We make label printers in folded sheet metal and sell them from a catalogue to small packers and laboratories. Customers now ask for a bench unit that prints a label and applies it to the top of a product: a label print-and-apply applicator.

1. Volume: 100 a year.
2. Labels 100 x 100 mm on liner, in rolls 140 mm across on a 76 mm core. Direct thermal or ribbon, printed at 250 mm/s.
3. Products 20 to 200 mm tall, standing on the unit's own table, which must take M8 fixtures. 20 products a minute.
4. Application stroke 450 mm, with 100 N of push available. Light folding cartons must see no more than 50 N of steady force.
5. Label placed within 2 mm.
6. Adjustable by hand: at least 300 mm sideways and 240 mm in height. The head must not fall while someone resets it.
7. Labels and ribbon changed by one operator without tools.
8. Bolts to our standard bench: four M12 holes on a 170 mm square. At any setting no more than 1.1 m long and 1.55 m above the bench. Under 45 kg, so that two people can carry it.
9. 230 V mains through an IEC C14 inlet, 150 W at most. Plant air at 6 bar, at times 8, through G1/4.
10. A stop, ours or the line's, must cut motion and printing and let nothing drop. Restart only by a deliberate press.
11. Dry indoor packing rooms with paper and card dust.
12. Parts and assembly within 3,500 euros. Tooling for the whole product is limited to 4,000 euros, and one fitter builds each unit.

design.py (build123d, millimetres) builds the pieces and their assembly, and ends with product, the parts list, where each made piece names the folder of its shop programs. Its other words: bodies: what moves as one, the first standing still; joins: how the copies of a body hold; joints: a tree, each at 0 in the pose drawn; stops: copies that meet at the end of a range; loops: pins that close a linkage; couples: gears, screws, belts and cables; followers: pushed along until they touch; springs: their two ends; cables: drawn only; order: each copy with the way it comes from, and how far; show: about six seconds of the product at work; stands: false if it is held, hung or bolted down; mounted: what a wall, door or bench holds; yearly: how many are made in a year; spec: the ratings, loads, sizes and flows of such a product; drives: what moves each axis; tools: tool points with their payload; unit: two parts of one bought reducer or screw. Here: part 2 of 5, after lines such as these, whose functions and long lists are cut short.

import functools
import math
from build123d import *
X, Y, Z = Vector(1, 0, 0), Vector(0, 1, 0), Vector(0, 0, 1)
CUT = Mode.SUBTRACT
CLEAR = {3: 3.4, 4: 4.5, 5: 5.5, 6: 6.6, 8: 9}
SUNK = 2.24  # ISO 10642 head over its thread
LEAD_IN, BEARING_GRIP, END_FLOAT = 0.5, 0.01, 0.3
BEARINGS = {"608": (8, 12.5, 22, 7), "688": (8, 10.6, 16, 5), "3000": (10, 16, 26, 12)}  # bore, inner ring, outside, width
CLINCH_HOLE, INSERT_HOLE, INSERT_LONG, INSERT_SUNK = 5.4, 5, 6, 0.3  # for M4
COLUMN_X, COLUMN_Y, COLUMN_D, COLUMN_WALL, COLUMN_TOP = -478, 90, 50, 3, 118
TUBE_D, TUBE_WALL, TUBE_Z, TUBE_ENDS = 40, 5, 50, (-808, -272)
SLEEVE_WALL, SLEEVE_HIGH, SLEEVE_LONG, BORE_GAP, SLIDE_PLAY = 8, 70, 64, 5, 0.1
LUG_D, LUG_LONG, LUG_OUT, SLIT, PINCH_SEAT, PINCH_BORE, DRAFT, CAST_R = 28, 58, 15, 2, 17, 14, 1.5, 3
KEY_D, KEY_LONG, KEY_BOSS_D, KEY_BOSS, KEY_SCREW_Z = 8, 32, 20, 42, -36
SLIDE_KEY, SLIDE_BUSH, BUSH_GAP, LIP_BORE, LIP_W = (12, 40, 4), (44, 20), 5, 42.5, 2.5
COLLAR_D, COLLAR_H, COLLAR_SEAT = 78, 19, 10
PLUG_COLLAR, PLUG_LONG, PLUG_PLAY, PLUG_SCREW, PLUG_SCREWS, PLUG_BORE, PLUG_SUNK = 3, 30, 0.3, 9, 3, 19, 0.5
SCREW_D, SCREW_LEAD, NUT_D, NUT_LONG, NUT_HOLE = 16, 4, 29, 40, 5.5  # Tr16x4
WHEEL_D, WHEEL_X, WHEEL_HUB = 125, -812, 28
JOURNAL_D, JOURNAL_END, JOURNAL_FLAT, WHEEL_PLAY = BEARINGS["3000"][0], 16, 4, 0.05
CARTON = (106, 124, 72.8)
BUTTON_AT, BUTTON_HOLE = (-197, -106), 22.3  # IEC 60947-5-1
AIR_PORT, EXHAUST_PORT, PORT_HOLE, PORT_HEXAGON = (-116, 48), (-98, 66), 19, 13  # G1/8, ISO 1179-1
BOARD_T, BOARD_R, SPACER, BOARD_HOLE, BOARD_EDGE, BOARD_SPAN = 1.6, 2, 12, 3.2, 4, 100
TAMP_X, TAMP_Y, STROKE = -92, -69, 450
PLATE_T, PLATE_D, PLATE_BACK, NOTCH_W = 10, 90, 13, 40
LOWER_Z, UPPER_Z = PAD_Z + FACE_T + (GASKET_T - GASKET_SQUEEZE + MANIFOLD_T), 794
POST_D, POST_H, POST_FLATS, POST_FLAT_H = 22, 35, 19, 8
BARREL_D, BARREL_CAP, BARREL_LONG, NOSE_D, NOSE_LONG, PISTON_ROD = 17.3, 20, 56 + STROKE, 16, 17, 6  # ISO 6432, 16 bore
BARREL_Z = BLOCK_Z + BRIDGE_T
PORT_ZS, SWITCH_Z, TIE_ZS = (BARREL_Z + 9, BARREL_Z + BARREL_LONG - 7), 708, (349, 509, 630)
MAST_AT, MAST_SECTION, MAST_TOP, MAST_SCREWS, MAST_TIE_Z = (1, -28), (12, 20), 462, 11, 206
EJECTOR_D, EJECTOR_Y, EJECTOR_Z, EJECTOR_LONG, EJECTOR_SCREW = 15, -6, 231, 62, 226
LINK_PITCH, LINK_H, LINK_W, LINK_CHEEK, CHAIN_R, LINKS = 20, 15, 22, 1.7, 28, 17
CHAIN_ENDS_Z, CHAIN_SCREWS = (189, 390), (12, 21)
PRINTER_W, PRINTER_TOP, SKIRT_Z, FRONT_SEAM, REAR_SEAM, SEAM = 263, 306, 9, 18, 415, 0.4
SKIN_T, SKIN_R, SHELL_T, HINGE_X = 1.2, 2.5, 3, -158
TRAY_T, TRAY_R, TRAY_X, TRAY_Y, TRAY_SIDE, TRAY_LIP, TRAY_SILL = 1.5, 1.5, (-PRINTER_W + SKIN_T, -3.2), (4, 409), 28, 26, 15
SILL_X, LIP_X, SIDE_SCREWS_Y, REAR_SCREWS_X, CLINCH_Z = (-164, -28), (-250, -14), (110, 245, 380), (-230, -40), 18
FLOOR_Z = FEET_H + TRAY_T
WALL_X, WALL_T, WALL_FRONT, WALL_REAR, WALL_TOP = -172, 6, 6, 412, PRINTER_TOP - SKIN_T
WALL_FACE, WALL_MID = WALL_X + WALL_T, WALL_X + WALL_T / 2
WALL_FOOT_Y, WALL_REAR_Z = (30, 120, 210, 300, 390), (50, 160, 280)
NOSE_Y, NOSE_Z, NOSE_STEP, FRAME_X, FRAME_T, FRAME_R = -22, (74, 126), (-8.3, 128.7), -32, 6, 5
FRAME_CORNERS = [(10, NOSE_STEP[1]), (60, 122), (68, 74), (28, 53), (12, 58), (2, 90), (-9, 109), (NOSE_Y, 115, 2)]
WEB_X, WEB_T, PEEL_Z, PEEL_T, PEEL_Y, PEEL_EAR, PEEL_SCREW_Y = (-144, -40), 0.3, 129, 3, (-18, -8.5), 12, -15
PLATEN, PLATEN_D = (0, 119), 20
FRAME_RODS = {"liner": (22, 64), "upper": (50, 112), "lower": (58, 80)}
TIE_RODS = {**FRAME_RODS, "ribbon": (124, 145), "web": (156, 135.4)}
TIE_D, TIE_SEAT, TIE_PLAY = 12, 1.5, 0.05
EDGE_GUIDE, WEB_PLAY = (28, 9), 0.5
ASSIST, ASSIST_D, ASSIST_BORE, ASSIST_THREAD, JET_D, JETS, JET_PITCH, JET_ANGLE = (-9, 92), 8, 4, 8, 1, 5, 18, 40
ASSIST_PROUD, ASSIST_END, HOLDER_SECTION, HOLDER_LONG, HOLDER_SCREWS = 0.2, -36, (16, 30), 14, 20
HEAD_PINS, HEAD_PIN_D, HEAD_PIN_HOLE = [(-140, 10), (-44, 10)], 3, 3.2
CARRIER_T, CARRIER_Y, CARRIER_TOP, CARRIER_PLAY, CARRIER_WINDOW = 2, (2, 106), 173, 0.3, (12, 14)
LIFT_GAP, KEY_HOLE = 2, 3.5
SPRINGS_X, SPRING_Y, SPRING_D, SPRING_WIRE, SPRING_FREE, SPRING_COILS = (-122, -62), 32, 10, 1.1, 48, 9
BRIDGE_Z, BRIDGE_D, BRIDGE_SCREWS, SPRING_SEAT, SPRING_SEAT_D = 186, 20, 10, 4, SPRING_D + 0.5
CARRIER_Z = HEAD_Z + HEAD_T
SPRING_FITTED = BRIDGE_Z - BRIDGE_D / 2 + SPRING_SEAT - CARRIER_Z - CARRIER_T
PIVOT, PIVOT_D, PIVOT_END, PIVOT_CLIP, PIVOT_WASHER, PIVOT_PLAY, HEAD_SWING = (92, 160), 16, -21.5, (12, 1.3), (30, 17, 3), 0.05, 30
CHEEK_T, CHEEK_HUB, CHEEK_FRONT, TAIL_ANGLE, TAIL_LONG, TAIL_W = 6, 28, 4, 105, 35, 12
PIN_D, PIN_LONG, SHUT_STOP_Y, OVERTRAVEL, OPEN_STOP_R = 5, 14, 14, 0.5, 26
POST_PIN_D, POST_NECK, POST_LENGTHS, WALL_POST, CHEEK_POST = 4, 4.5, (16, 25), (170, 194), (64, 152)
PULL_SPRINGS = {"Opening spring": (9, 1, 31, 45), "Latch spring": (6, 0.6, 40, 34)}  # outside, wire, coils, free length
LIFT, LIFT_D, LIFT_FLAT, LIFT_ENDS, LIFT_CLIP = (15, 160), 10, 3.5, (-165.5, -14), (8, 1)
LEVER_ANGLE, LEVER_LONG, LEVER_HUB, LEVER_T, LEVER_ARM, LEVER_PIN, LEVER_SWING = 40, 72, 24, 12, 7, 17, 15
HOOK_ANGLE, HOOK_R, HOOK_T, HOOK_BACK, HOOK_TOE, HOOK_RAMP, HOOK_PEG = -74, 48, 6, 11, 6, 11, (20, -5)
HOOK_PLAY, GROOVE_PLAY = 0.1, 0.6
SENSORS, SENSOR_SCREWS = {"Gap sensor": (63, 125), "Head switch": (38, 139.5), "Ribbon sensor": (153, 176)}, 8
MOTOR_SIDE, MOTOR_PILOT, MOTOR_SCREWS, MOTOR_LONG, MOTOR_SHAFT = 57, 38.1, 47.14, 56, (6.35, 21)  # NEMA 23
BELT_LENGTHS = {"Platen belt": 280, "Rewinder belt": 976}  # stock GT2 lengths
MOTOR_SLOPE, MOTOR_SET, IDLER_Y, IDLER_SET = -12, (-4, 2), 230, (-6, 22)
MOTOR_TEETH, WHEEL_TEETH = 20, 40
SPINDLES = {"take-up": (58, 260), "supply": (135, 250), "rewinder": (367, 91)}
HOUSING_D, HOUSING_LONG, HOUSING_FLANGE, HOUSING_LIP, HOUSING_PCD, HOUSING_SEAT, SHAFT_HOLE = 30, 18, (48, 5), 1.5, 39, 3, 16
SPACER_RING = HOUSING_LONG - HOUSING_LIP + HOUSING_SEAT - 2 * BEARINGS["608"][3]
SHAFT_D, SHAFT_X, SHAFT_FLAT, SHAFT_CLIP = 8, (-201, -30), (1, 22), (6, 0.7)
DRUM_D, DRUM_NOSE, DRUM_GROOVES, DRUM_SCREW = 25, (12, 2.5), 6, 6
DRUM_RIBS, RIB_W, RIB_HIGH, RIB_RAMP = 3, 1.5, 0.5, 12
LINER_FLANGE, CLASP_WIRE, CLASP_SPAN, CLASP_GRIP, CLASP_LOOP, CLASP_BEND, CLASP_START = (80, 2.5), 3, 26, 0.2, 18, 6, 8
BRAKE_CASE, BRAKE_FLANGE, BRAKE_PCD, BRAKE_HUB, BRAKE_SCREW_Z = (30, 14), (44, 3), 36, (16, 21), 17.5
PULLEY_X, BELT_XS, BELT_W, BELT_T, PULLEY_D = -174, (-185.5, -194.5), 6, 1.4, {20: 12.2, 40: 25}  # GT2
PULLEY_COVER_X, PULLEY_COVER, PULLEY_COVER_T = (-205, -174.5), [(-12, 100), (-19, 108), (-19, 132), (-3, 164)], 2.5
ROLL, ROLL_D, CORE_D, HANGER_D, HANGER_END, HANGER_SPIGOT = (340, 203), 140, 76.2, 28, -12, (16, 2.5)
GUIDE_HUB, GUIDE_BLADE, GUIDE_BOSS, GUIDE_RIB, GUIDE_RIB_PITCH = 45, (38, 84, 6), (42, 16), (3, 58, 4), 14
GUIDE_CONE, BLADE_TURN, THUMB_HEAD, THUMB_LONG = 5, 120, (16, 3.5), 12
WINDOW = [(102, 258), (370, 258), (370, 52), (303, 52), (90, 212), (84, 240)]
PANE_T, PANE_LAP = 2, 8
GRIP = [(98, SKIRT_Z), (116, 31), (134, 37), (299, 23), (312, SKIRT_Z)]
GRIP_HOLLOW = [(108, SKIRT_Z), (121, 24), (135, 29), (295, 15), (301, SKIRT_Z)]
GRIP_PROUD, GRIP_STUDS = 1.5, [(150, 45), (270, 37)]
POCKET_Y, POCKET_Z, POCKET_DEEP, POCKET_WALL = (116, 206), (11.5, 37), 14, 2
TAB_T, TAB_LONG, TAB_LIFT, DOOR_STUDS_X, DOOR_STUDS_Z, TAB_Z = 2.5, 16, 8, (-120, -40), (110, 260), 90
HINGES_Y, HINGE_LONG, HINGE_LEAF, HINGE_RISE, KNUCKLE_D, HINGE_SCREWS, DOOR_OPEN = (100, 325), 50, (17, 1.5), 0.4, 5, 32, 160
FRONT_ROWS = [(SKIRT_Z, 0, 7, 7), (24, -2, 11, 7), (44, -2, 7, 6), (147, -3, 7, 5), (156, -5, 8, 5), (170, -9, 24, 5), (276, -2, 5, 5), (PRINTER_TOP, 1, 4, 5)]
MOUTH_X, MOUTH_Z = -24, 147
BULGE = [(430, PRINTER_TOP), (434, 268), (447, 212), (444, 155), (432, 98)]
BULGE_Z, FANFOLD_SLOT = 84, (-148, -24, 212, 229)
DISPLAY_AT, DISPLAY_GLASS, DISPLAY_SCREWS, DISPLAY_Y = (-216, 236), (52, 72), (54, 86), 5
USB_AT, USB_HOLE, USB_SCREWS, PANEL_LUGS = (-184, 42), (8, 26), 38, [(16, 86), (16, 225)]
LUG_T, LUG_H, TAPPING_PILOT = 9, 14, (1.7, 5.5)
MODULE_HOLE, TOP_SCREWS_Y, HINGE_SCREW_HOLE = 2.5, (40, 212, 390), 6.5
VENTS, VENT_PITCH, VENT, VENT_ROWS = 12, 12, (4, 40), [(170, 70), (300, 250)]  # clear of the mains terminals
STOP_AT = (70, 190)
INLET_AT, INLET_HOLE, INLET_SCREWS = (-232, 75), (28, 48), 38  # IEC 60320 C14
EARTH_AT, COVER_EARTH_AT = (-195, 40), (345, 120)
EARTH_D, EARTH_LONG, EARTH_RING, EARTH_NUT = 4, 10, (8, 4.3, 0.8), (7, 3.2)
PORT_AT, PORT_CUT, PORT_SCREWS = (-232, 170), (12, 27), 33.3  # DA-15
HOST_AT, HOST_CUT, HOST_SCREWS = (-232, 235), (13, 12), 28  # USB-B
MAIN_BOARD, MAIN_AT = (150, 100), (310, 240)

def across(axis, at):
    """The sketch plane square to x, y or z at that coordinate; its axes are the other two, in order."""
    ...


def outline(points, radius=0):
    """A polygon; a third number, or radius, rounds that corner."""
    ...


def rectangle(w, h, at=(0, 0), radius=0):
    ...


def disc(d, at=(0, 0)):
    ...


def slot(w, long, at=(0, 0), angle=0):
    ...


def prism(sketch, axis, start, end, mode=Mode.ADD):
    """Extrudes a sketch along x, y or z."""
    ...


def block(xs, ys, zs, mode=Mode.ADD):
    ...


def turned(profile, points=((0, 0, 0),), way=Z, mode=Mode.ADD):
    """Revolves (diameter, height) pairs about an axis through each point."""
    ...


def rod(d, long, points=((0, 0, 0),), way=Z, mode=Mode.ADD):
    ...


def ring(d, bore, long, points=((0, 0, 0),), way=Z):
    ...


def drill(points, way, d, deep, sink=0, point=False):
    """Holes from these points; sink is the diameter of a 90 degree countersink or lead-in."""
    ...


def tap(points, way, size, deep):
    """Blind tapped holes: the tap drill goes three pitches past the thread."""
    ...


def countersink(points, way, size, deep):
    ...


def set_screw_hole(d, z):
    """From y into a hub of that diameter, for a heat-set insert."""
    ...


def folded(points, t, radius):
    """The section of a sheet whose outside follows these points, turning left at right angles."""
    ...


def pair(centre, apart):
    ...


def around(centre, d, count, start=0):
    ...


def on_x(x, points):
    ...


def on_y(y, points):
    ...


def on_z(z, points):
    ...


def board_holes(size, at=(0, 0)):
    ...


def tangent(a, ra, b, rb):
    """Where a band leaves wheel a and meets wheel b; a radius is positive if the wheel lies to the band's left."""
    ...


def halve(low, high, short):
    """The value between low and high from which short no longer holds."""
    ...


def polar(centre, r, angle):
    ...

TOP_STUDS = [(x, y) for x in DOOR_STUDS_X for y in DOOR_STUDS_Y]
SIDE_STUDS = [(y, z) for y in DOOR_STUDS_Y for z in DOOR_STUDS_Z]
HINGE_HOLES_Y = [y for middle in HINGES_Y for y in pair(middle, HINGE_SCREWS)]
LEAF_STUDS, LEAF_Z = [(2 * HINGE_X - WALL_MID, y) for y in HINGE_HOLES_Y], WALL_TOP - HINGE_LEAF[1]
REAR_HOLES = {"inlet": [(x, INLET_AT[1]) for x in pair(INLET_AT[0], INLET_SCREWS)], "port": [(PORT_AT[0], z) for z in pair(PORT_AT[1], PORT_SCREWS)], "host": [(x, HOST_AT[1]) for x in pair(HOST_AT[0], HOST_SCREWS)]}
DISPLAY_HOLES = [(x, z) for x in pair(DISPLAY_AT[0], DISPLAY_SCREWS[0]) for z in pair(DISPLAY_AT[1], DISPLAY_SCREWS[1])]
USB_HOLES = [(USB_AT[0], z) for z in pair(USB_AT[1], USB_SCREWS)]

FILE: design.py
def make_rear_panel():
    with BuildPart() as panel:
        left, right, top, sheet = TRAY_X[0] + SEAM, TRAY_X[1], WALL_TOP - SEAM, (WALL_REAR, WALL_REAR + TRAY_T)
        prism(outline([(left, SKIRT_Z), (right, SKIRT_Z), (right, BULGE_Z - 2), (WALL_FACE + 3, BULGE_Z - 2), (WALL_FACE + 3, top), (left, top, 4)], 2), "y", *sheet)
        for at, size in ((INLET_AT, INLET_HOLE), (PORT_AT, PORT_CUT), (HOST_AT, HOST_CUT)):
            prism(rectangle(*size, at, 1), "y", *sheet, CUT)
        drill(on_y(WALL_REAR, REAR_HOLES["inlet"] + REAR_HOLES["port"] + REAR_HOLES["host"] + [(WALL_MID, z) for z in WALL_REAR_Z]), Y, CLEAR[3], TRAY_T)
        drill([(x, WALL_REAR, CLINCH_Z) for x in REAR_SCREWS_X], Y, CLEAR[4], TRAY_T)
        drill(on_y(WALL_REAR, [EARTH_AT]), Y, EARTH_D, TRAY_T)
    return panel.part


def knuckle_notches():
    for y in HINGES_Y:
        block(pair(HINGE_X, KNUCKLE_D + 2), pair(y, HINGE_LONG + 1), (WALL_TOP, PRINTER_TOP), CUT)


def make_side_cover():
    """Lifts off over the hinges' screws, so that the door stays on."""
    with BuildPart() as cover:
        left = -PRINTER_W
        prism(folded([(HINGE_X - SEAM, PRINTER_TOP), (left, PRINTER_TOP), (left, SKIRT_Z)], SKIN_T, SKIN_R), "y", FRONT_SEAM + SEAM, REAR_SEAM)
        with BuildSketch(across("x", left)):
            for row in VENT_ROWS:
                with Locations(row), GridLocations(VENT_PITCH, 0, VENTS, 1):
                    SlotOverall(VENT[1], VENT[0], rotation=90)
        extrude(amount=SKIN_T, mode=CUT)
        drill([(left, y, CLINCH_Z) for y in SIDE_SCREWS_Y], X, CLEAR[4], SKIN_T)
        drill([(WALL_MID, y, PRINTER_TOP) for y in TOP_SCREWS_Y], -Z, CLEAR[3], SKIN_T)
        drill([(WALL_MID, y, PRINTER_TOP) for y in HINGE_HOLES_Y], -Z, HINGE_SCREW_HOLE, SKIN_T)
        drill(on_x(left, [COVER_EARTH_AT]), X, EARTH_D, SKIN_T)
        drill(on_x(left, [STOP_AT]), X, BUTTON_HOLE, SKIN_T)
        knuckle_notches()
    return cover.part


def grown(points, by, radius=0):
    """A polygon with each side moved outward."""
    wire = outline(points).face().outer_wire().offset_2d(by, Kind.INTERSECTION)
    return outline([(v.X, v.Y) for v in (e @ 0 for e in wire.order_edges())], radius)


def make_door():
    notch = grown(GRIP, 0.3)
    with BuildPart() as door:
        prism(folded([(0, SKIRT_Z), (0, PRINTER_TOP), (HINGE_X + SEAM, PRINTER_TOP)], SKIN_T, SKIN_R), "y", FRONT_SEAM + SEAM, REAR_SEAM)
        prism(outline(WINDOW, 3), "x", -SKIN_T, 0, CUT)
        prism(notch, "x", -SKIN_T, 0, CUT)
        knuckle_notches()
        drill(on_z(PRINTER_TOP, TOP_STUDS + LEAF_STUDS), -Z, 3, SKIN_T)
        drill(on_x(0, SIDE_STUDS + GRIP_STUDS), -X, 3, SKIN_T)
    return door.part


def make_window():
    pane = grown(WINDOW, PANE_LAP, 6)
    with BuildPart() as window:
        prism(pane, "x", -SKIN_T - PANE_T, -SKIN_T)
    return window.part


def make_door_grip():
    """The fingers hook behind its lip, in a pocket that reaches through the tray's side."""
    with BuildPart() as grip:
        (y0, z0), (y1, z1) = GRIP_STUDS
        prism(outline([(GRIP[0][0] - 6, SKIRT_Z), (GRIP[1][0] - 2, z0 - 4), (y0 - 14, z0 + 7), (y1 + 30, z1 + 5), (GRIP[-1][0] + 6, SKIRT_Z)]), "x", TRAY_X[1], -SKIN_T)
        prism(outline([(*p, 6 * (0 < k < 4)) for k, p in enumerate(GRIP)]), "x", -SKIN_T, GRIP_PROUD)
        prism(outline([(*p, 4 * (0 < k < 4)) for k, p in enumerate(GRIP_HOLLOW)]), "x", TRAY_X[1], GRIP_PROUD, CUT)
        (near, far), (low, high), back = POCKET_Y, POCKET_Z, TRAY_X[1]
        block((back - POCKET_DEEP - POCKET_WALL, back), (near - POCKET_WALL, far + POCKET_WALL), (low, high + POCKET_WALL))
        block((back - POCKET_DEEP, back), POCKET_Y, POCKET_Z, CUT)
        drill(on_x(-SKIN_T, GRIP_STUDS), -X, CLEAR[3], TAB_T)
    return grip.part


def front_body(corner, inner, wall=0):
    """A faceted front moulding from the printer's corner at x = corner to x = inner; with wall, the room inside it."""
    side = math.copysign(1, inner - corner)
    edge, far, back = corner + side * wall, inner + side * bool(wall), FRONT_SEAM + bool(wall)
    cuts = []
    for z, face, facet, behind in FRONT_ROWS:
        z = z - wall if z == PRINTER_TOP else z - bool(wall) * (z == SKIRT_Z)
        cuts.append(Wire.make_polygon([(far, face + wall, z), (corner + side * (facet + wall / 2), face + wall, z), (edge, behind + wall / 2, z), (edge, back, z), (far, back, z)]))
    return Solid.make_loft(cuts, ruled=True)


def door_tabs(seam, way):
    """Tabs that lie under the door's edge at y = seam: hooked on its side studs, then lifted onto its top studs."""
    ys, under, stud = (seam - way * 6, seam + way * TAB_LONG), PRINTER_TOP - SKIN_T, seam + way * TAB_LONG / 2
    block((DOOR_STUDS_X[0] - 20, DOOR_STUDS_X[1] + 20), ys, (under - TAB_T, under))
    block((-SKIN_T - TAB_T, -SKIN_T), ys, (TAB_Z, DOOR_STUDS_Z[1] + 20))
    drill([(x, stud, under) for x in DOOR_STUDS_X], -Z, CLEAR[3], TAB_T)
    for z in DOOR_STUDS_Z:
        prism(slot(CLEAR[3], TAB_LIFT + CLEAR[3], (stud, z + TAB_LIFT / 2), 90), "x", -SKIN_T - TAB_T, -SKIN_T, CUT)


def make_door_bezel():
    with BuildPart() as bezel:
        add(front_body(0, HINGE_X + SEAM))
        add(front_body(0, HINGE_X + SEAM, SHELL_T), mode=CUT)
        prism(outline([(HINGE_X, 0), (MOUTH_X, 0), (MOUTH_X, MOUTH_Z, 2), (HINGE_X, MOUTH_Z)]), "y", -FRONT_SEAM, FRONT_SEAM, CUT)
        door_tabs(FRONT_SEAM, 1)
    return bezel.part


def make_front_panel():
    """A blister covers the platen's pulley."""
    side = [(FRONT_SEAM, PULLEY_COVER[0][1]), *PULLEY_COVER, (FRONT_SEAM, PULLEY_COVER[-1][1])]
    cover, cover_room = outline(side), grown(side, -PULLEY_COVER_T)
    with BuildPart() as room:
        add(front_body(-PRINTER_W, HINGE_X - SEAM, SHELL_T))
        prism(rectangle(*(v + 8 for v in DISPLAY_SCREWS), DISPLAY_AT, 4), "y", -FRONT_SEAM, DISPLAY_Y, CUT)
        block(pair(USB_AT[0], 14), (-FRONT_SEAM, DISPLAY_Y), pair(USB_AT[1], USB_SCREWS + 8), CUT)
        for y, z in PANEL_LUGS:
            block((WALL_X - LUG_T, WALL_X), (-FRONT_SEAM, 2 * FRONT_SEAM), pair(z, LUG_H), CUT)
    with BuildPart() as panel:
        add(front_body(-PRINTER_W, HINGE_X - SEAM))
        prism(cover, "x", *PULLEY_COVER_X)
        add(room.part, mode=CUT)
        prism(cover_room, "x", PULLEY_COVER_X[0] + PULLEY_COVER_T, PULLEY_COVER_X[1] - PULLEY_COVER_T, CUT)
        prism(slot(PLATEN_D + 1, 2 * PLATEN_D + 1, (PLATEN[0] + PLATEN_D / 2, PLATEN[1])), "x", PULLEY_X - BELT_W, WALL_X, CUT)
        for y, z in PANEL_LUGS:
            block((WALL_X - LUG_T, WALL_X), (y, y + LUG_H / 2), pair(z, LUG_H))
        block((WALL_X, HINGE_X), pair(0, 2 * FRONT_SEAM), (0, MOUTH_Z), CUT)
        drill(on_x(WALL_X, PANEL_LUGS), -X, INSERT_HOLE, LUG_T)
        prism(rectangle(*(v + 1 for v in DISPLAY_GLASS), DISPLAY_AT, 2), "y", -FRONT_SEAM, DISPLAY_Y, CUT)
        prism(rectangle(*USB_HOLE, USB_AT, 1), "y", -FRONT_SEAM, DISPLAY_Y, CUT)
        drill(on_y(DISPLAY_Y, DISPLAY_HOLES + USB_HOLES), -Y, *TAPPING_PILOT)
    return panel.part


def bulge(wall=0):
    """The rear cover's side view; with wall, of the room inside it."""
    with BuildSketch() as sketch:
        with BuildLine():
            back = Spline([(y - wall, min(z, PRINTER_TOP - wall)) for y, z in BULGE])
            Polyline(back @ 1, (REAR_SEAM + SEAM + 4 - wall, BULGE_Z + wall * 1.4), (REAR_SEAM + SEAM - wall, BULGE_Z + wall * 1.4), (REAR_SEAM + SEAM - wall, PRINTER_TOP - wall), back @ 0)
        make_face()
    return sketch.sketch


def make_rear_cover():
    """Closes the room of the labels, with a slot for fanfold stock."""
    skin, room = bulge(), bulge(SHELL_T)
    with BuildPart() as cover:
        prism(skin, "x", HINGE_X + SEAM, 0)
        prism(room, "x", HINGE_X + SEAM + SHELL_T, -SHELL_T, CUT)
        x0, x1, z0, z1 = FANFOLD_SLOT
        prism(rectangle(x1 - x0, z1 - z0, ((x0 + x1) / 2, (z0 + z1) / 2), 3), "y", REAR_SEAM, REAR_SEAM + 50, CUT)
        door_tabs(REAR_SEAM, -1)
    return cover.part


# ---- Printer: mechanism
def motor_place():
    """Where the motor stands in its slots when the platen belt is taut."""
    half = (BELT_LENGTHS["Platen belt"] - MOTOR_TEETH - WHEEL_TEETH) / 4
    return polar(PLATEN, half + math.sqrt(half ** 2 - ((WHEEL_TEETH - MOTOR_TEETH) / math.pi) ** 2 / 2), MOTOR_SLOPE)


def rewinder_run(idler_z):
    return [PLATEN, (IDLER_Y, idler_z), SPINDLES["rewinder"], SPINDLES["take-up"]]


def idler_place():
    """Where the idler stands in its slot when the rewinder belt is taut."""
    def too_long(z):
        wheels = rewinder_run(z)
        return sum(map(math.dist, wheels, wheels[1:] + wheels[:1])) + 2 * WHEEL_TEETH > BELT_LENGTHS["Rewinder belt"]
    return IDLER_Y, round(halve(0, SPINDLES["rewinder"][1], too_long), 1)


MOTOR, IDLER = motor_place(), idler_place()
MOTOR_HOLES = [(y, z) for y in pair(MOTOR[0], MOTOR_SCREWS) for z in pair(MOTOR[1], MOTOR_SCREWS)]
HOUSING_HOLES = [p for centre in SPINDLES.values() for p in around(centre, HOUSING_PCD, 3, 90)]
BRAKE_HOLES = around(SPINDLES["supply"], BRAKE_PCD, 2)
SENSOR_HOLES = {name: [(u, z) for u in pair(y, SENSOR_SCREWS)] for name, (y, z) in SENSORS.items()}
ALL_SENSOR_HOLES = [p for holes in SENSOR_HOLES.values() for p in holes]
HOLDER_HOLES = [(ASSIST[0], z) for z in pair(ASSIST[1], HOLDER_SCREWS)]
BRIDGE_HOLES = [(y, BRIDGE_Z) for y in pair(SPRING_Y, BRIDGE_SCREWS)]
CHEEK_XS, CHEEK_BOTTOM = (WALL_FACE + PIVOT_WASHER[2], FRAME_X), PIVOT[1] - CHEEK_HUB / 2
ARM_INSIDE = (CHEEK_XS[0] + CHEEK_T, CHEEK_XS[1])
LEVER_STOP, LATCH, TAIL = polar(LIFT, LEVER_PIN, 0), polar(LIFT, HOOK_R, HOOK_ANGLE), polar(PIVOT, TAIL_LONG, TAIL_ANGLE)
HEAD_STOPS = [(SHUT_STOP_Y, CHEEK_BOTTOM - OVERTRAVEL - PIN_D / 2), polar(polar(PIVOT, OPEN_STOP_R, TAIL_ANGLE - HEAD_SWING), (TAIL_W + PIN_D) / 2, TAIL_ANGLE - HEAD_SWING - 90)]
CABLE_HOLES, CABLE_HOLE = {"head": (128, 166), "motor": (160, 96), "gap": (38, 94)}, 14
FRAME_GAP, PLATEN_SEAT = FRAME_X - WALL_FACE, BEARINGS["688"][2] - BEARING_GRIP


def pin_holes(points, way, d, deep):
    drill(points, way, d, deep, sink=d + 2 * LEAD_IN)


def mechanism_holes(face, way, rods):
    """What the centre wall and the outer frame have in common; face is the side toward the web."""
    drill(on_x(face, [PLATEN]), way, PLATEN_SEAT, BEARINGS["688"][3], sink=PLATEN_SEAT + 2 * LEAD_IN)
    drill(on_x(face, [PLATEN]), way, 13, WALL_T)
    drill(on_x(face, rods.values()), way, TIE_D + TIE_PLAY, TIE_SEAT)
    drill(on_x(face, rods.values()), way, CLEAR[5], WALL_T)
    tap([(face + way.X * WALL_T / 2, PEEL_SCREW_Y, NOSE_Z[1])], -Z, 3, 7)


PEEL_SEAT = [(NOSE_Y, NOSE_Z[1], 0), (NOSE_STEP[0], NOSE_Z[1], 0), (*NOSE_STEP, 0)]


def make_centre_wall():
    """Carries the whole mechanism, and parts the labels from the electrics; motor and idler slide in its slots to tighten the belts."""
    with BuildPart() as wall:
        nose = [(WALL_FRONT, NOSE_Z[0] - 14), (NOSE_Y, NOSE_Z[0], 3), *PEEL_SEAT, (1, NOSE_STEP[1]), (1, 204, 3), (WALL_FRONT, 212)]
        rear = [(WALL_REAR, WALL_TOP), (WALL_REAR, TRAY_LIP + 2), (WALL_REAR - 8, TRAY_LIP + 2), (WALL_REAR - 8, FLOOR_Z)]
        prism(outline([(WALL_FRONT, FLOOR_Z), *nose, (WALL_FRONT, WALL_TOP - 14), (FRONT_SEAM + 2, WALL_TOP - 3), (FRONT_SEAM + 2, WALL_TOP), *rear]), "x", WALL_X, WALL_FACE)
        for y in HINGES_Y:
            block((WALL_X, WALL_FACE), pair(y, HINGE_LONG + 1), (LEAF_Z, WALL_TOP), CUT)
        mechanism_holes(WALL_FACE, -X, TIE_RODS)
        drill(on_x(WALL_FACE, [PIVOT]), -X, PIVOT_D + TIE_PLAY, TIE_SEAT)
        seats = on_x(WALL_FACE, SPINDLES.values())
        drill(seats, -X, BEARINGS["608"][2], HOUSING_SEAT, sink=BEARINGS["608"][2] + 2 * LEAD_IN)
        drill(seats + on_x(WALL_FACE, [ROLL]), -X, SHAFT_HOLE, HANGER_SPIGOT[1])
        drill(seats, -X, SHAFT_HOLE, WALL_T)
        for wide, (y, z) in ((MOTOR_PILOT + 0.4, MOTOR), *((CLEAR[4], at) for at in MOTOR_HOLES)):
            prism(slot(wide, wide + MOTOR_SET[1] - MOTOR_SET[0], (y + sum(MOTOR_SET) / 2, z)), "x", WALL_X, WALL_FACE, CUT)
        prism(slot(CLEAR[6], CLEAR[6] + IDLER_SET[1] - IDLER_SET[0], (IDLER[0], IDLER[1] + sum(IDLER_SET) / 2), 90), "x", WALL_X, WALL_FACE, CUT)
        tapped = ((4, HOUSING_HOLES), (3, board_holes(MAIN_BOARD, MAIN_AT) + BRAKE_HOLES + HOLDER_HOLES))
        plain = ((CLEAR[3], ALL_SENSOR_HOLES), (CLEAR[4], PANEL_LUGS), (CLEAR[6], [ROLL]), (CLEAR[8], [PIVOT]), (ASSIST_D + 0.1, [ASSIST]), (CABLE_HOLE, CABLE_HOLES.values()))
        for d, points in tapped + plain:
            drill(on_x(WALL_FACE, points), -X, d, WALL_T)
        pin_holes(on_x(WALL_FACE, HEAD_STOPS), -X, PIN_D, WALL_T)
        pin_holes(on_x(WALL_FACE, [WALL_POST]), -X, POST_PIN_D, WALL_T)
        tap([(WALL_MID, y, FLOOR_Z) for y in WALL_FOOT_Y], Z, 3, 8)
        tap([(WALL_MID, WALL_REAR, z) for z in WALL_REAR_Z], -Y, 3, 8)
        tap([(WALL_MID, y, LEAF_Z) for y in HINGE_HOLES_Y], -Z, 3, 8)
        tap([(WALL_MID, y, WALL_TOP) for y in TOP_SCREWS_Y], -Z, 3, 8)
    return wall.part


def make_outer_frame():
    """Lies under the labels and inside the liner's loop, so that the web slides in over it from the door."""
    with BuildPart() as frame:
        prism(outline(PEEL_SEAT + FRAME_CORNERS, FRAME_R), "x", FRAME_X, FRAME_X + FRAME_T)
        mechanism_holes(FRAME_X, X, FRAME_RODS)
        pin_holes(on_x(FRAME_X + FRAME_T, [LATCH]), -X, PIN_D, FRAME_T)
    return frame.part


TIE_LONG = FRAME_GAP + 2 * TIE_SEAT


def chamfered(d, long, edge=LEAD_IN):
    return [(0, 0), (d - 2 * edge, 0), (d, edge), (d, long - edge), (d - 2 * edge, long), (0, long)]


def make_tie_rod():
    """Carries the outer frame, or guides web or ribbon."""
    with BuildPart() as tie:
        turned(chamfered(TIE_D, TIE_LONG))
        tap([(0, 0, 0)], Z, 5, 10)
        tap([(0, 0, TIE_LONG)], -Z, 5, 10)
    return tie.part


def make_peel_plate():
    with BuildPart() as plate:
        (front, back), left, right = PEEL_Y, WALL_X - 2, FRAME_X + FRAME_T + 1.5
        near, far = left + PEEL_EAR, right - PEEL_EAR
        prism(outline([(left, NOSE_Y), (near, NOSE_Y), (near, front), (far, front), (far, NOSE_Y), (right, NOSE_Y), (right, back), (left, back)], 1), "z", PEEL_Z - PEEL_T, PEEL_Z)
        drill([(x, PEEL_SCREW_Y, PEEL_Z) for x in (WALL_MID, FRAME_X + FRAME_T / 2)], -Z, CLEAR[3], PEEL_T)
    return plate.part


def make_edge_guide():
    """Slides along the web's rod to the edge of the liner."""
    d, wide = EDGE_GUIDE
    with BuildPart() as guide:
        turned([(TIE_D + 0.3, 0), (d - 2, 0), (d, 1), (d, wide - 1), (d - 2, wide), (TIE_D + 0.3, wide)])
        set_screw_hole(d, wide / 2)
    return guide.part


ASSIST_X = (WALL_X - ASSIST_PROUD, ASSIST_END)
ASSIST_LONG = ASSIST_X[1] - ASSIST_X[0]
JETS_AT = [sum(WEB_X) / 2 - ASSIST_X[0] + JET_PITCH * (k - JETS // 2) for k in range(JETS)]


def make_assist_tube():
    """Its jets, along y, lay the label against the pad; elbow and plug seal on its ends, and a set screw keeps its aim."""
    with BuildPart() as tube:
        ring(ASSIST_D, ASSIST_BORE, ASSIST_LONG)
        drill([(0, 0, 0)], Z, 5, ASSIST_THREAD)
        drill([(0, 0, ASSIST_LONG)], -Z, 5, ASSIST_THREAD)
        drill([(0, ASSIST_D / 2, z) for z in JETS_AT], -Y, JET_D, ASSIST_D / 2)
    return tube.part


def make_assist_holder():
    """From the centre wall's face along z."""
    with BuildPart() as holder:
        prism(rectangle(*HOLDER_SECTION), "z", 0, HOLDER_LONG)
        drill([(0, 0, 0)], Z, ASSIST_D + 0.1, HOLDER_LONG)
        drill([(0, y, 0) for y in pair(0, HOLDER_SCREWS)], Z, CLEAR[3], HOLDER_LONG)
        drill([(-HOLDER_SECTION[0] / 2, 0, HOLDER_LONG / 2)], X, 3, HOLDER_SECTION[0] / 2)
    return holder.part


CARRIER_X = (ARM_INSIDE[0] + CARRIER_PLAY, ARM_INSIDE[1] - CARRIER_PLAY)


def make_head_carrier():
    """Floats between the cheeks on their pivot; when the head opens, the lift shaft takes it along by the windows in its ears."""
    with BuildPart() as carrier:
        (left, right), (w, h) = CARRIER_X, CARRIER_WINDOW
        prism(folded([(left, CARRIER_TOP), (left, CARRIER_Z), (right, CARRIER_Z), (right, CARRIER_TOP)], CARRIER_T, CARRIER_T), "y", *CARRIER_Y)
        prism(rectangle(w, h, (LIFT[0], LIFT[1] + LIFT_D / 2 + LIFT_GAP - h / 2), 1), "x", left, right, CUT)
        drill(on_x(left, [PIVOT]), X, PIVOT_D + PIVOT_PLAY, right - left)
        drill([(x, SPRING_Y, CARRIER_Z) for x in SPRINGS_X], Z, CLEAR[3], CARRIER_T)
        drill(on_z(CARRIER_Z, HEAD_PINS), Z, HEAD_PIN_HOLE, CARRIER_T)
    return carrier.part


def make_head_cheek():
    """A side of the arm that swings the head open; the opening spring pulls on its tail."""
    top, (near, far) = BRIDGE_Z + BRIDGE_D / 2, pair(SPRING_Y, BRIDGE_D + 4)
    side = outline([(CHEEK_FRONT, CHEEK_BOTTOM, 4), (PIVOT[0], CHEEK_BOTTOM), (PIVOT[0], CARRIER_TOP), (far + 12, CARRIER_TOP, 10), (far, top, 8), (near, top, 8), (CHEEK_FRONT, LIFT[1] + 6, 10)])
    tail = slot(TAIL_W, TAIL_LONG + TAIL_W, polar(PIVOT, TAIL_LONG / 2, TAIL_ANGLE), TAIL_ANGLE)
    with BuildPart() as cheek:
        for sketch in (side, disc(CHEEK_HUB, PIVOT), tail):
            prism(sketch, "x", 0, CHEEK_T)
        for d, points in ((PIVOT_D + PIVOT_PLAY, [PIVOT]), (LIFT_D + PIVOT_PLAY, [LIFT]), (PIN_D, [LEVER_STOP]), (POST_PIN_D, [TAIL, CHEEK_POST])):
            pin_holes(on_x(0, points), X, d, CHEEK_T)
        drill(on_x(0, BRIDGE_HOLES), X, CLEAR[4], CHEEK_T)
    return cheek.part


def make_spring_bridge():
    """About its long axis; the ribbon runs over it, and a hexagon key reaches the head's screws through the springs' seats."""
    left, right = ARM_INSIDE
    with BuildPart() as bridge:
        rod(BRIDGE_D, right - left, [(left, 0, 0)], X)
        drill([(x, 0, -BRIDGE_D / 2) for x in SPRINGS_X], Z, SPRING_SEAT_D, SPRING_SEAT, point=True)
        drill([(x, 0, -BRIDGE_D / 2) for x in SPRINGS_X], Z, KEY_HOLE, BRIDGE_D)
        for x, way in ((left, X), (right, -X)):
            tap([(x, y - SPRING_Y, 0) for y, _ in BRIDGE_HOLES], way, 4, 12)
    return bridge.part


def make_head_spring():
    with BuildPart() as spring:
        ring(SPRING_D, SPRING_D - 2 * SPRING_WIRE, SPRING_FITTED)
    return spring.part


LEVER_X = CHEEK_XS[1] + CHEEK_T + END_FLOAT
LIFT_LONG, LIFT_GROOVE, LIFT_SHOULDER = LIFT_ENDS[1] - LIFT_ENDS[0], CHEEK_XS[0] - LIFT_ENDS[0], LEVER_X - END_FLOAT - LIFT_ENDS[0]
PIVOT_X = WALL_FACE - TIE_SEAT
PIVOT_LONG, PIVOT_GROOVE = PIVOT_END - PIVOT_X, LEVER_X + PIVOT_CLIP[1] + 0.05 - PIVOT_X


def clip_groove(d, clip, end):
    """The DIN 6799 groove whose far flank lies at that height."""
    turned([(clip[0], end - clip[1] - 0.05), (d + 1, end - clip[1] - 0.05), (d + 1, end), (clip[0], end)], mode=CUT)


def make_pivot_shaft():
    """Stands out from the centre wall, and carries the whole head."""
    with BuildPart() as shaft:
        turned(chamfered(PIVOT_D, PIVOT_LONG))
        clip_groove(PIVOT_D, PIVOT_CLIP, PIVOT_GROOVE)
        tap([(0, 0, 0)], Z, 8, 14)
    return shaft.part


def make_lift_shaft():
    """The lever sits on its flat, toward y."""
    with BuildPart() as shaft:
        turned(chamfered(LIFT_D, LIFT_LONG))
        clip_groove(LIFT_D, LIFT_CLIP, LIFT_GROOVE)
        block(pair(0, LIFT_D), (LIFT_FLAT, LIFT_D), (LIFT_SHOULDER, LIFT_LONG), CUT)
    return shaft.part


PEG_AT = tuple(Vector(HOOK_PEG).rotate(Axis.Z, HOOK_ANGLE))[:2]
OPENING_X, LATCH_X = CHEEK_XS[0] + POST_LENGTHS[0] - POST_NECK, CHEEK_XS[1] + POST_LENGTHS[1] - POST_NECK

def make_head_lever():
    """From the cheek's face along z. Its hook holds the head shut, and rides over the latch pin on its ramp; the stop pin runs in the curved groove."""
    tip, throat = HOOK_R + PIN_D / 2 + 1.5, 0.5 - PIN_D / 2
    hook = outline([(0, -HOOK_BACK), (tip, -HOOK_BACK, 6), (tip + HOOK_RAMP, HOOK_TOE - HOOK_RAMP, 2), (tip, HOOK_TOE, 1), (HOOK_R, HOOK_TOE), (HOOK_R, throat), (HOOK_R / 2, throat, 20), (0, HOOK_BACK)])
    neck, short = LATCH_X - LEVER_X, math.degrees((GROOVE_PLAY - HOOK_PLAY) / 2 / LEVER_PIN)
    with BuildPart() as lever:
        rod(LEVER_HUB, LEVER_T)
        prism(Rot(Z=HOOK_ANGLE) * hook, "z", 0, HOOK_T)
        prism(disc(LEVER_PIN, polar((0, 0), LEVER_PIN, LEVER_SWING / 2)), "z", 0, HOOK_T)
        prism(slot(14, LEVER_LONG + 14, polar((0, 0), LEVER_LONG / 2, LEVER_ANGLE), LEVER_ANGLE), "z", LEVER_T - LEVER_ARM, LEVER_T)
        turned([(0, HOOK_T), (POST_PIN_D + 2, HOOK_T), (POST_PIN_D + 2, neck - 4.5), (POST_PIN_D, neck - 3.5), (POST_PIN_D, neck + 3.5), (POST_PIN_D + 2, neck + 4.5), (0, neck + 4.5)], [(*PEG_AT, 0)])
        prism(disc(LIFT_D + 0.3) & rectangle(2 * LIFT_D, 2 * LIFT_D, (0, LIFT_FLAT + 0.15 - LIFT_D)), "z", 0, LEVER_T, CUT)
        with BuildSketch():
            SlotArc(CenterArc((0, 0), LEVER_PIN, short, LEVER_SWING - 2 * short, mode=Mode.PRIVATE), PIN_D + GROOVE_PLAY)
            SlotArc(CenterArc((0, 0), HOOK_R, HOOK_ANGLE, LEVER_SWING, mode=Mode.PRIVATE), PIN_D + HOOK_PLAY)
        extrude(amount=HOOK_T + 0.5, mode=CUT)
        set_screw_hole(LEVER_HUB, LEVER_T / 2)
    return lever.part


def pull_ends(name):
    """The ends of an extension spring, where its hooks lie on their posts."""
    x, a, b = {"Opening spring": (OPENING_X, TAIL, WALL_POST), "Latch spring": (LATCH_X, (LIFT[0] + PEG_AT[0], LIFT[1] + PEG_AT[1]), CHEEK_POST)}[name]
    a, b = Vector(x, *a), Vector(x, *b)
    inward = (b - a).normalized() * (POST_PIN_D / 2)
    return a + inward, b - inward


def pull_spring(name):
    (d, wire, _, _), (a, b) = PULL_SPRINGS[name], pull_ends(name)
    with BuildPart() as spring:
        ring(d, d - 2 * wire, round((b - a).length, 2))
    return spring.part


def make_opening_spring():
    return pull_spring("Opening spring")


def make_latch_spring():
    return pull_spring("Latch spring")


HOUSING_OUTSIDE = [(HOUSING_FLANGE[0] - 1, 0), (HOUSING_FLANGE[0], LEAD_IN), HOUSING_FLANGE, (HOUSING_D, HOUSING_FLANGE[1]), (HOUSING_D, HOUSING_LONG - LEAD_IN), (HOUSING_D - 1, HOUSING_LONG)]
HOUSING_INSIDE = [(SHAFT_HOLE, HOUSING_LONG), (SHAFT_HOLE, HOUSING_LONG - HOUSING_LIP), (BEARINGS["608"][2], HOUSING_LONG - HOUSING_LIP), (BEARINGS["608"][2], LEAD_IN), (BEARINGS["608"][2] + 1, 0)]
SPACER_DS = (BEARINGS["608"][2] - 0.2, 18)


def make_spindle_housing():
    with BuildPart() as housing:
        turned(HOUSING_OUTSIDE + HOUSING_INSIDE)
        drill(on_z(0, around((0, 0), HOUSING_PCD, 3, 90)), Z, CLEAR[4], HOUSING_FLANGE[1])
    return housing.part


def make_bearing_spacer():
    with BuildPart() as spacer:
        ring(*SPACER_DS, SPACER_RING)
    return spacer.part


SHAFT_LONG, SHAFT_GROOVE = SHAFT_X[1] - SHAFT_X[0], WALL_FACE - HOUSING_SEAT - SHAFT_X[0]
DRUM_X = WALL_FACE + HOUSING_LONG - HOUSING_LIP
DRUM_LONG = SHAFT_X[1] - DRUM_X


def make_spindle_shaft():
    """Flats toward y take the set screws of drum and clutch."""
    with BuildPart() as shaft:
        turned(chamfered(SHAFT_D, SHAFT_LONG))
        clip_groove(SHAFT_D, SHAFT_CLIP, SHAFT_GROOVE)
        deep, long = SHAFT_FLAT
        for ends in ((0, long + 3), (SHAFT_LONG - long / 2, SHAFT_LONG)):
            block(pair(0, SHAFT_D), (SHAFT_D / 2 - deep, SHAFT_D), ends, CUT)
    return shaft.part


def drum_body():
    nose, step = DRUM_NOSE
    turned([(SHAFT_D + 0.3, 0), (nose, 0), (nose, step), (DRUM_D, step), (DRUM_D, DRUM_LONG - 1.5), (DRUM_D - 3, DRUM_LONG), (SHAFT_D + 0.3, DRUM_LONG)])


def make_spindle_drum():
    """Its ribs bite into a 25.4 ribbon core."""
    with BuildPart() as drum:
        drum_body()
        step = DRUM_NOSE[1]
        with BuildSketch(Plane.XY.offset(step + 4)):
            with PolarLocations(DRUM_D / 2, DRUM_GROOVES):
                Rectangle(8, 1.6)
        extrude(amount=DRUM_LONG, mode=CUT)
        root, crest = DRUM_D / 2 - 0.5, DRUM_D / 2 + RIB_HIGH
        rib = outline([(root, step + 4), (crest, step + 4), (crest, DRUM_LONG - RIB_RAMP), (root, DRUM_LONG - 2)])
        for k in range(DRUM_RIBS):
            extrude((Plane.XZ.rotated((0, 0, (k + 0.25) * 360 / DRUM_RIBS)) * rib).faces(), amount=RIB_W / 2, both=True)
        set_screw_hole(DRUM_D, DRUM_LONG - DRUM_SCREW)
    return drum.part


def make_liner_drum():
    """The liner is wound over the clasp in its two grooves; with the clasp pulled out, the coil is slack and slides off."""
    groove = CLASP_WIRE + 0.2
    with BuildPart() as drum:
        drum_body()
        ring(LINER_FLANGE[0], DRUM_D - 2, LINER_FLANGE[1], [(0, 0, DRUM_NOSE[1])])
        drill([(x, 0, DRUM_LONG) for x in pair(0, CLASP_SPAN + groove - CLASP_WIRE + 2 * CLASP_GRIP)], -Z, groove, DRUM_LONG - CLASP_START)
        set_screw_hole(DRUM_D, DRUM_LONG - DRUM_SCREW)
    return drum.part


CLASP_LONG = DRUM_LONG + CLASP_LOOP - CLASP_START


def make_liner_clasp():
    """A hairpin, from its tips along z; its legs spring into the drum's grooves and pinch the liner's end."""
    left, right = pair(0, CLASP_SPAN)
    with BuildPart() as clasp:
        with BuildLine() as wire:
            FilletPolyline((left, 0, 0), (left, 0, CLASP_LONG), (right, 0, CLASP_LONG), (right, 0, 0), radius=CLASP_BEND)
        sweep(disc(CLASP_WIRE, (left, 0)), path=wire.line)
    return clasp.part


HANGER_LONG = HANGER_END - WALL_FACE
HANGER_PROFILE = [(0, 0.5 - HANGER_SPIGOT[1]), (HANGER_SPIGOT[0] - 1.05, 0.5 - HANGER_SPIGOT[1]), (HANGER_SPIGOT[0] - 0.05, 1 - HANGER_SPIGOT[1]), (HANGER_SPIGOT[0] - 0.05, 0), (HANGER_D, 0), (HANGER_D, HANGER_LONG - 3), (HANGER_D - 6, HANGER_LONG), (0, HANGER_LONG)]


def make_roll_hanger():
    with BuildPart() as hanger:
        turned(HANGER_PROFILE)
        tap([(0, 0, HANGER_PROFILE[0][1])], Z, 6, 16)
    return hanger.part


def make_roll_guide():
    """Its hub, below z = 0, enters a 76 core by a cone; its ribbed blade keeps the roll from wandering."""
    with BuildPart() as guide:
        w, high, t = GUIDE_BLADE
        hub, entry = CORE_D - 0.6, CORE_D - 0.6 - 2 * GUIDE_CONE
        turned([(hub - 6, 0), (hub, 0), (hub, 2 * GUIDE_CONE - GUIDE_HUB), (entry, -GUIDE_HUB), (entry - 6, -GUIDE_HUB), (hub - 6, 2 * GUIDE_CONE - GUIDE_HUB)])
        turned([(0, -GUIDE_HUB), (HANGER_D + 6, -GUIDE_HUB), (HANGER_D + 6, 0), (GUIDE_BOSS[0], 0), GUIDE_BOSS, (0, GUIDE_BOSS[1])])
        root = HANGER_D / 2 + 2
        spoke = outline([(root, 0), (hub / 2 - 1.5, 0), (hub / 2 - 1.5, 2 * GUIDE_CONE - GUIDE_HUB), (entry / 2 - 1.5, -GUIDE_HUB), (root, -GUIDE_HUB)])
        for k in range(3):
            extrude((Plane.XZ.rotated((0, 0, 90 + 120 * k + BLADE_TURN)) * spoke).faces(), amount=1.5, both=True)
        prism(Rot(Z=BLADE_TURN) * rectangle(w, high, (0, high / 2 - GUIDE_BOSS[0] / 2 - 1), 8), "z", 0, t)
        for k in (-1, 0, 1):
            prism(Rot(Z=BLADE_TURN) * slot(*GUIDE_RIB[:2], (k * GUIDE_RIB_PITCH, GUIDE_RIB[1] / 2), 90), "z", t, t + GUIDE_RIB[2])
        drill([(0, 0, -GUIDE_HUB)], Z, HANGER_D + 0.4, GUIDE_HUB + GUIDE_BOSS[1], sink=HANGER_D + 2)
        set_screw_hole(GUIDE_BOSS[0], GUIDE_BOSS[1] - 5)
    return guide.part


# ---- Standard parts
def hexagon(flats, z0, z1, mode=Mode.ADD, at=(0, 0)):
    prism(outline(around(at, flats / math.cos(math.pi / 6), 6)), "z", z0, z1, mode)


def shank(d, long):
    return [(0, -long), (0.78 * d, -long), (d, 0.11 * d - long)]


@functools.cache
def cap_screw(d, long):
    head, key = {3: (5.5, 2.5), 4: (7, 3), 5: (8.5, 4), 6: (10, 5), 8: (13, 6)}[d]
    with BuildPart() as screw:
        turned([*shank(d, long), (d, 0), (head, 0), (head, 0.9 * d), (head - 0.2 * d, d), (0, d)])
        hexagon(key, 0.45 * d, d, CUT)
    return screw.part


@functools.cache
def button_screw(d, long):
    head, high, key = 1.9 * d, 0.55 * d, {3: 2, 4: 2.5, 5: 3}[d]
    with BuildPart() as screw:
        turned([*shank(d, long), (d, 0), (head, 0), (head, 0.15 * high), (0.8 * head, 0.65 * high), (0.45 * head, high), (0, high)])
        hexagon(key, 0.4 * high, high, CUT)
    return screw.part


@functools.cache
def sunk_screw(d, long):
    with BuildPart() as screw:
        turned([*shank(d, long), (d, -0.62 * d), (SUNK * d, 0), (0, 0)])
        hexagon({3: 2, 4: 2.5, 5: 3, 8: 5}[d], -0.44 * d, 0, CUT)
    return screw.part


@functools.cache
def set_screw(d, long):
    with BuildPart() as screw:
        turned([*shank(d, long), (d, 0), (0, 0)])
        hexagon(d / 2, -d / 2, 0, CUT)
    return screw.part


@functools.cache
def tapping_screw():
    with BuildPart() as screw:
        turned([(0, -6.5), (0.4, -6.5), (2.2, -4.7), (2.2, 0), (4.2, 0), (4.2, 1.1), (2.8, 1.8), (0, 1.8)])
    return screw.part


@functools.cache
def nut(d, flats, high):
    with BuildPart() as part:
        hexagon(flats, 0, high)
        rod(d, high, mode=CUT)
    return part.part


@functools.cache
def revolved(*profile):
    with BuildPart() as part:
        turned(profile)
    return part.part


def sleeve(d, bore, long):
    return revolved((bore, 0), (d, 0), (d, long), (bore, long))


def dowel(d, long):
    return revolved((0, 0), (0.8 * d, 0), (d, 0.1 * d), (d, long - 0.1 * d), (0.8 * d, long), (0, long))


def stud(d, long):
    return revolved((0, 0), (d, 0), (d, long), (0, long))


def spring_post(long):
    """A grooved pin whose neck takes a spring's hook."""
    d, neck = POST_PIN_D, long - POST_NECK
    return revolved((0, 0), (d, 0), (d, neck - 1), (0.7 * d, neck - 1), (0.7 * d, neck + 1), (d, neck + 1), (d, long), (0, long))


def inner_ring(size):
    bore, inner, _, wide = BEARINGS[size]
    return sleeve(inner, bore, wide)


def outer_ring(size):
    _, inner, d, wide = BEARINGS[size]
    return sleeve(d, inner + 0.5, wide)


@functools.cache
def e_clip(groove, t):
    with BuildPart() as clip:
        ring(min(2 * groove, groove + 11), groove, t)
        block((0, 2 * groove), pair(0, 0.88 * groove), (0, t), CUT)
    return clip.part


@functools.cache
def t_nut():
    with BuildPart() as part:
        block(pair(0, 15), pair(0, 16), (-6, 0))
        rod(8, 6, way=-Z, mode=CUT)
    return part.part


@functools.cache
def hex_spacer():
    with BuildPart() as spacer:
        hexagon(5.5, 0, SPACER)
        rod(3, 5, way=-Z)
        rod(3, 8, [(0, 0, SPACER)], -Z, CUT)
    return spacer.part


def threaded(d, long, *above, bore=0):
    """A fitting: its thread points down from z = 0."""
    return revolved((bore, -long), (d, -long), (d, 0), *above, (bore, above[-1][1]))


# ---- Bought units
def make_lead_screw():
    """From the handwheel's end along z."""
    start = WHEEL_X - WHEEL_HUB
    near, far = TUBE_ENDS[0] + PLUG_LONG - start, TUBE_ENDS[1] - PLUG_LONG - END_FLOAT - start
    with BuildPart() as screw:
        turned([(0, 0), (JOURNAL_D, 0), (JOURNAL_D, near), (SCREW_D, near), (SCREW_D, far), (JOURNAL_D, far), (JOURNAL_D, far + JOURNAL_END), (0, far + JOURNAL_END)])
        block(pair(0, JOURNAL_D), (JOURNAL_FLAT, JOURNAL_D), (0, WHEEL_HUB), CUT)
    return screw.part


@functools.cache
def make_slide_bush():
    """A guide ring about x; its gap lets it spring into its groove, and lies on the clamp's slit."""
    d, long = SLIDE_BUSH
    with BuildPart() as bush:
        ring(d, TUBE_D + SLIDE_PLAY, long, [(-long / 2, 0, 0)], X)
        block(pair(0, long), (-d, 0), pair(0, BUSH_GAP), CUT)
    return bush.part


def make_lead_nut():
    with BuildPart() as part:
        ring(NUT_D, SCREW_D + 0.1, NUT_LONG, [(-NUT_LONG / 2, 0, 0)], X)
        drill([(0, 0, -NUT_D / 2)], Z, KEY_D, NUT_HOLE)
    return part.part


COLLAR_BOLT = (COLUMN_D + COLLAR_D) / 4


def make_safety_collar():
    """Is set under the cross clamp before that is slackened, so that the head can't drop."""
    with BuildPart() as collar:
        ring(COLLAR_D, COLUMN_D + SLIDE_PLAY, COLLAR_H, [(0, 0, -COLLAR_H / 2)])
        for d, deep in ((PINCH_BORE, COLLAR_D / 2 - COLLAR_SEAT), (CLEAR[8], COLLAR_D / 2), (8, COLLAR_D)):
            drill([(COLLAR_D / 2, COLLAR_BOLT, 0)], -X, d, deep)
        block(pair(0, SLIT), (0, COLLAR_D), pair(0, COLLAR_H), CUT)
    return collar.part


def make_handwheel():
    """A dished wheel; z points away from the tube."""
    rim, high, bore = WHEEL_D / 2 - 6, WHEEL_HUB - 4, JOURNAL_D + WHEEL_PLAY
    with BuildPart() as wheel:
        turned([(bore, 0), (30, 0), (32, 14), (2 * rim, high - 2), (2 * rim, high + 3), (32, 20), (30, WHEEL_HUB), (bore, WHEEL_HUB)])
        with Locations((0, 0, high)):
            Torus(rim, 6)
        for turn in (0, 180):
            prism(Rot(Z=turn) * outline([(-9, -23), (-11, -48), (-38, -33)], 3), "z", 0, WHEEL_HUB, CUT)
        drill([(-40, 17, 0)], Z, 6, WHEEL_HUB)
        turned([(0, 0), (14, 0), (14, 6), (12, 12), (20, 38), (17, 48), (0, 48)], [(-(rim - 1), 0, high + 3)])
        drill([(0, 16, 7)], -Y, 5, 16)
    return wheel.part


def make_carton():
    with BuildPart() as carton:
        block(pair(0, CARTON[0]), pair(0, CARTON[1]), (0, CARTON[2]))
    return carton.part


PISTON, PISTON_TOP, ROD_END = 14, BARREL_LONG - 30, LOWER_Z + PLATE_T + POST_H - 12 - BARREL_Z


def make_cylinder():
    """From the shoulder of its nose."""
    top, bore = BARREL_LONG, PISTON_ROD + 0.1
    with BuildPart() as barrel:
        turned([(bore, -NOSE_LONG), (NOSE_D - 1, -NOSE_LONG), (NOSE_D, 1 - NOSE_LONG), (NOSE_D, 0), (BARREL_CAP, 0), (BARREL_CAP, 20), (BARREL_D, 21), (BARREL_D, top - 15), (BARREL_CAP, top - 14), (BARREL_CAP, top - 1), (NOSE_D, top), (NOSE_D, top + 8), (12, top + 8), (12, top + 16), (0, top + 16),
                (0, PISTON_TOP), (16, PISTON_TOP), (16, PISTON_TOP - PISTON - STROKE), (bore, PISTON_TOP - PISTON - STROKE)])
        drill([(0, BARREL_CAP / 2, z - BARREL_Z) for z in PORT_ZS], -Y, 5, 5.5)
    return barrel.part


def make_piston_rod():
    return revolved((0, ROD_END), (PISTON_ROD, ROD_END), (PISTON_ROD, PISTON_TOP - PISTON), (15.9, PISTON_TOP - PISTON), (15.9, PISTON_TOP), (0, PISTON_TOP))


def elbow(thread, long, d, high, outlet, reach, tube, lean=0, spanner=0):
    """A push-in elbow whose outlet points along y, leaning up by lean degrees; spanner is the length of its hexagon."""
    way = Y.rotate(Axis.X, lean)
    with BuildPart() as fitting:
        turned([(0, -long), (thread, -long), (thread, 0), (d, 0), (d, high), (0, high)])
        if spanner:
            hexagon(PORT_HEXAGON, 0, spanner)
        rod(d - 0.6, reach, [(0, 0, outlet)], way)
        rod(tube, reach, [(0, 0, outlet)], way, CUT)
        rod(thread / 2, long + outlet, [(0, 0, -long)], mode=CUT)
    return fitting.part


def make_silencer():
    with BuildPart() as silencer:
        add(threaded(9.7, 6, (12, 0), (12, 18), (9, 22)))
        hexagon(PORT_HEXAGON, 0, 6)
    return silencer.part


def make_home_switch():
    """A reed switch on a clip that snaps onto the barrel."""
    with BuildPart() as switch:
        ring(BARREL_D + 2.4, BARREL_D + 0.04, 8, [(0, 0, -4)])
        block(pair(0, BARREL_D - 0.8), (0, BARREL_D), (-4, 4), CUT)
        block((BARREL_D / 2 + 0.1, 17), pair(0, 8), (-13, 7))
        block((BARREL_D / 2 + 0.1, 14), pair(0, 5), (-25, -13))
    return switch.part


def loop_round(wheels, t):
    """A closed band of thickness t round wheels, each (centre, radius), taken counter-clockwise."""
    def hull(more):
        runs = [tangent(a, ra + more, b, rb + more) for (a, ra), (b, rb) in zip(wheels, wheels[1:] + wheels[:1])]
        return Wire([edge for (start, end), (onward, _) in zip(runs, runs[1:] + runs[:1]) for edge in (Edge.make_line(start, end), Edge.make_tangent_arc(end, end - start, onward))])
    return Face(hull(t), [hull(0)])


@functools.cache
def band(wheels, t, wide):
    with BuildPart() as part:
        prism(loop_round(wheels, t), "z", -wide / 2, wide / 2)
    return part.part


def make_mast_tie():
    w, h = MAST_SECTION
    with BuildPart() as tie:
        for more, mode in ((1, Mode.ADD), (0.02, CUT)):
            prism(outline([(w / 2 + more, -h / 2 - more), (w / 2 + more, h / 2 + more), (-w / 2 - more, h / 2 + more), (-w / 2 - 12 - more, -2 + more), (-w / 2 - 12 - more, -h / 2 - more)]), "z", -1.2, 1.2, mode)
    return tie.part


def make_ejector():
    with BuildPart() as ejector:
        turned([(6, 0), (EJECTOR_D - 1, 0), (EJECTOR_D, 1), (EJECTOR_D, EJECTOR_LONG - 1), (EJECTOR_D - 1, EJECTOR_LONG), (6, EJECTOR_LONG)])
        face = EJECTOR_D / 2
        block((face - 2, face), pair(0, 8), (EJECTOR_SCREW - EJECTOR_Z - 4, 8))
        drill([(face, 0, EJECTOR_SCREW - EJECTOR_Z)], -X, CLEAR[3], 2)
        drill([(0, -face, z) for z in (15, 19)], Y, 2.5, face)
    return ejector.part


def cheeks(outer, pin_z, zs):
    """A chain link's side plates round one pin: the outer pair has the eyes, the inner pair the pins."""
    half = LINK_W / 2
    for side in (-1, 1):
        ys = (side * half, side * (half - LINK_CHEEK)) if outer else (side * (half - LINK_CHEEK - 0.2), side * (half - 2 * LINK_CHEEK - 0.2))
        prism(disc(LINK_H, (0, pin_z)), "y", *ys)
        block(pair(0, LINK_H), ys, zs)
        if outer:
            prism(disc(5.1, (0, pin_z)), "y", *ys, CUT)
        else:
            prism(disc(5, (0, pin_z)), "y", ys[0], side * half)


LINK_INSIDE, LINK_CLEAR = LINK_W - 4 * LINK_CHEEK - 0.4, LINK_H / 2 + 0.3


@functools.cache
def make_chain_link():
    """From its eyes along z; it bends toward x."""
    with BuildPart() as link:
        middle = (LINK_CLEAR, LINK_PITCH - LINK_CLEAR)
        for side in (-1, 1):
            block(pair(0, LINK_H), (side * LINK_INSIDE / 2, side * LINK_W / 2), middle)
        cheeks(True, 0, (0, middle[1]))
        cheeks(False, LINK_PITCH, (middle[0], LINK_PITCH))
        block((-LINK_H / 2, 1.5 - LINK_H / 2), pair(0, LINK_INSIDE), (LINK_CLEAR, LINK_PITCH - 1))
        block((LINK_H / 2 - 1.5, LINK_H / 2), pair(0, LINK_INSIDE), (LINK_CLEAR, LINK_PITCH - 4))
    return link.part


def chain_end(outer, back):
    """An end bracket below its pin, with its foot's back at x = back."""
    side = math.copysign(1, back)
    with BuildPart() as end:
        zs = (-CHAIN_SCREWS[1] - 5, -LINK_CLEAR)
        block((back, back - side * 2.5), pair(0, LINK_W), zs)
        for y in (-1, 1):
            block(pair(0, LINK_H), (y * LINK_INSIDE / 2, y * LINK_W / 2), (-CHAIN_SCREWS[0], -LINK_CLEAR))
        cheeks(outer, 0, (-CHAIN_SCREWS[0], 0))
        countersink([(back - side * 2.5, 0, -down) for down in CHAIN_SCREWS], X * side, 3, 2.5)
    return end.part
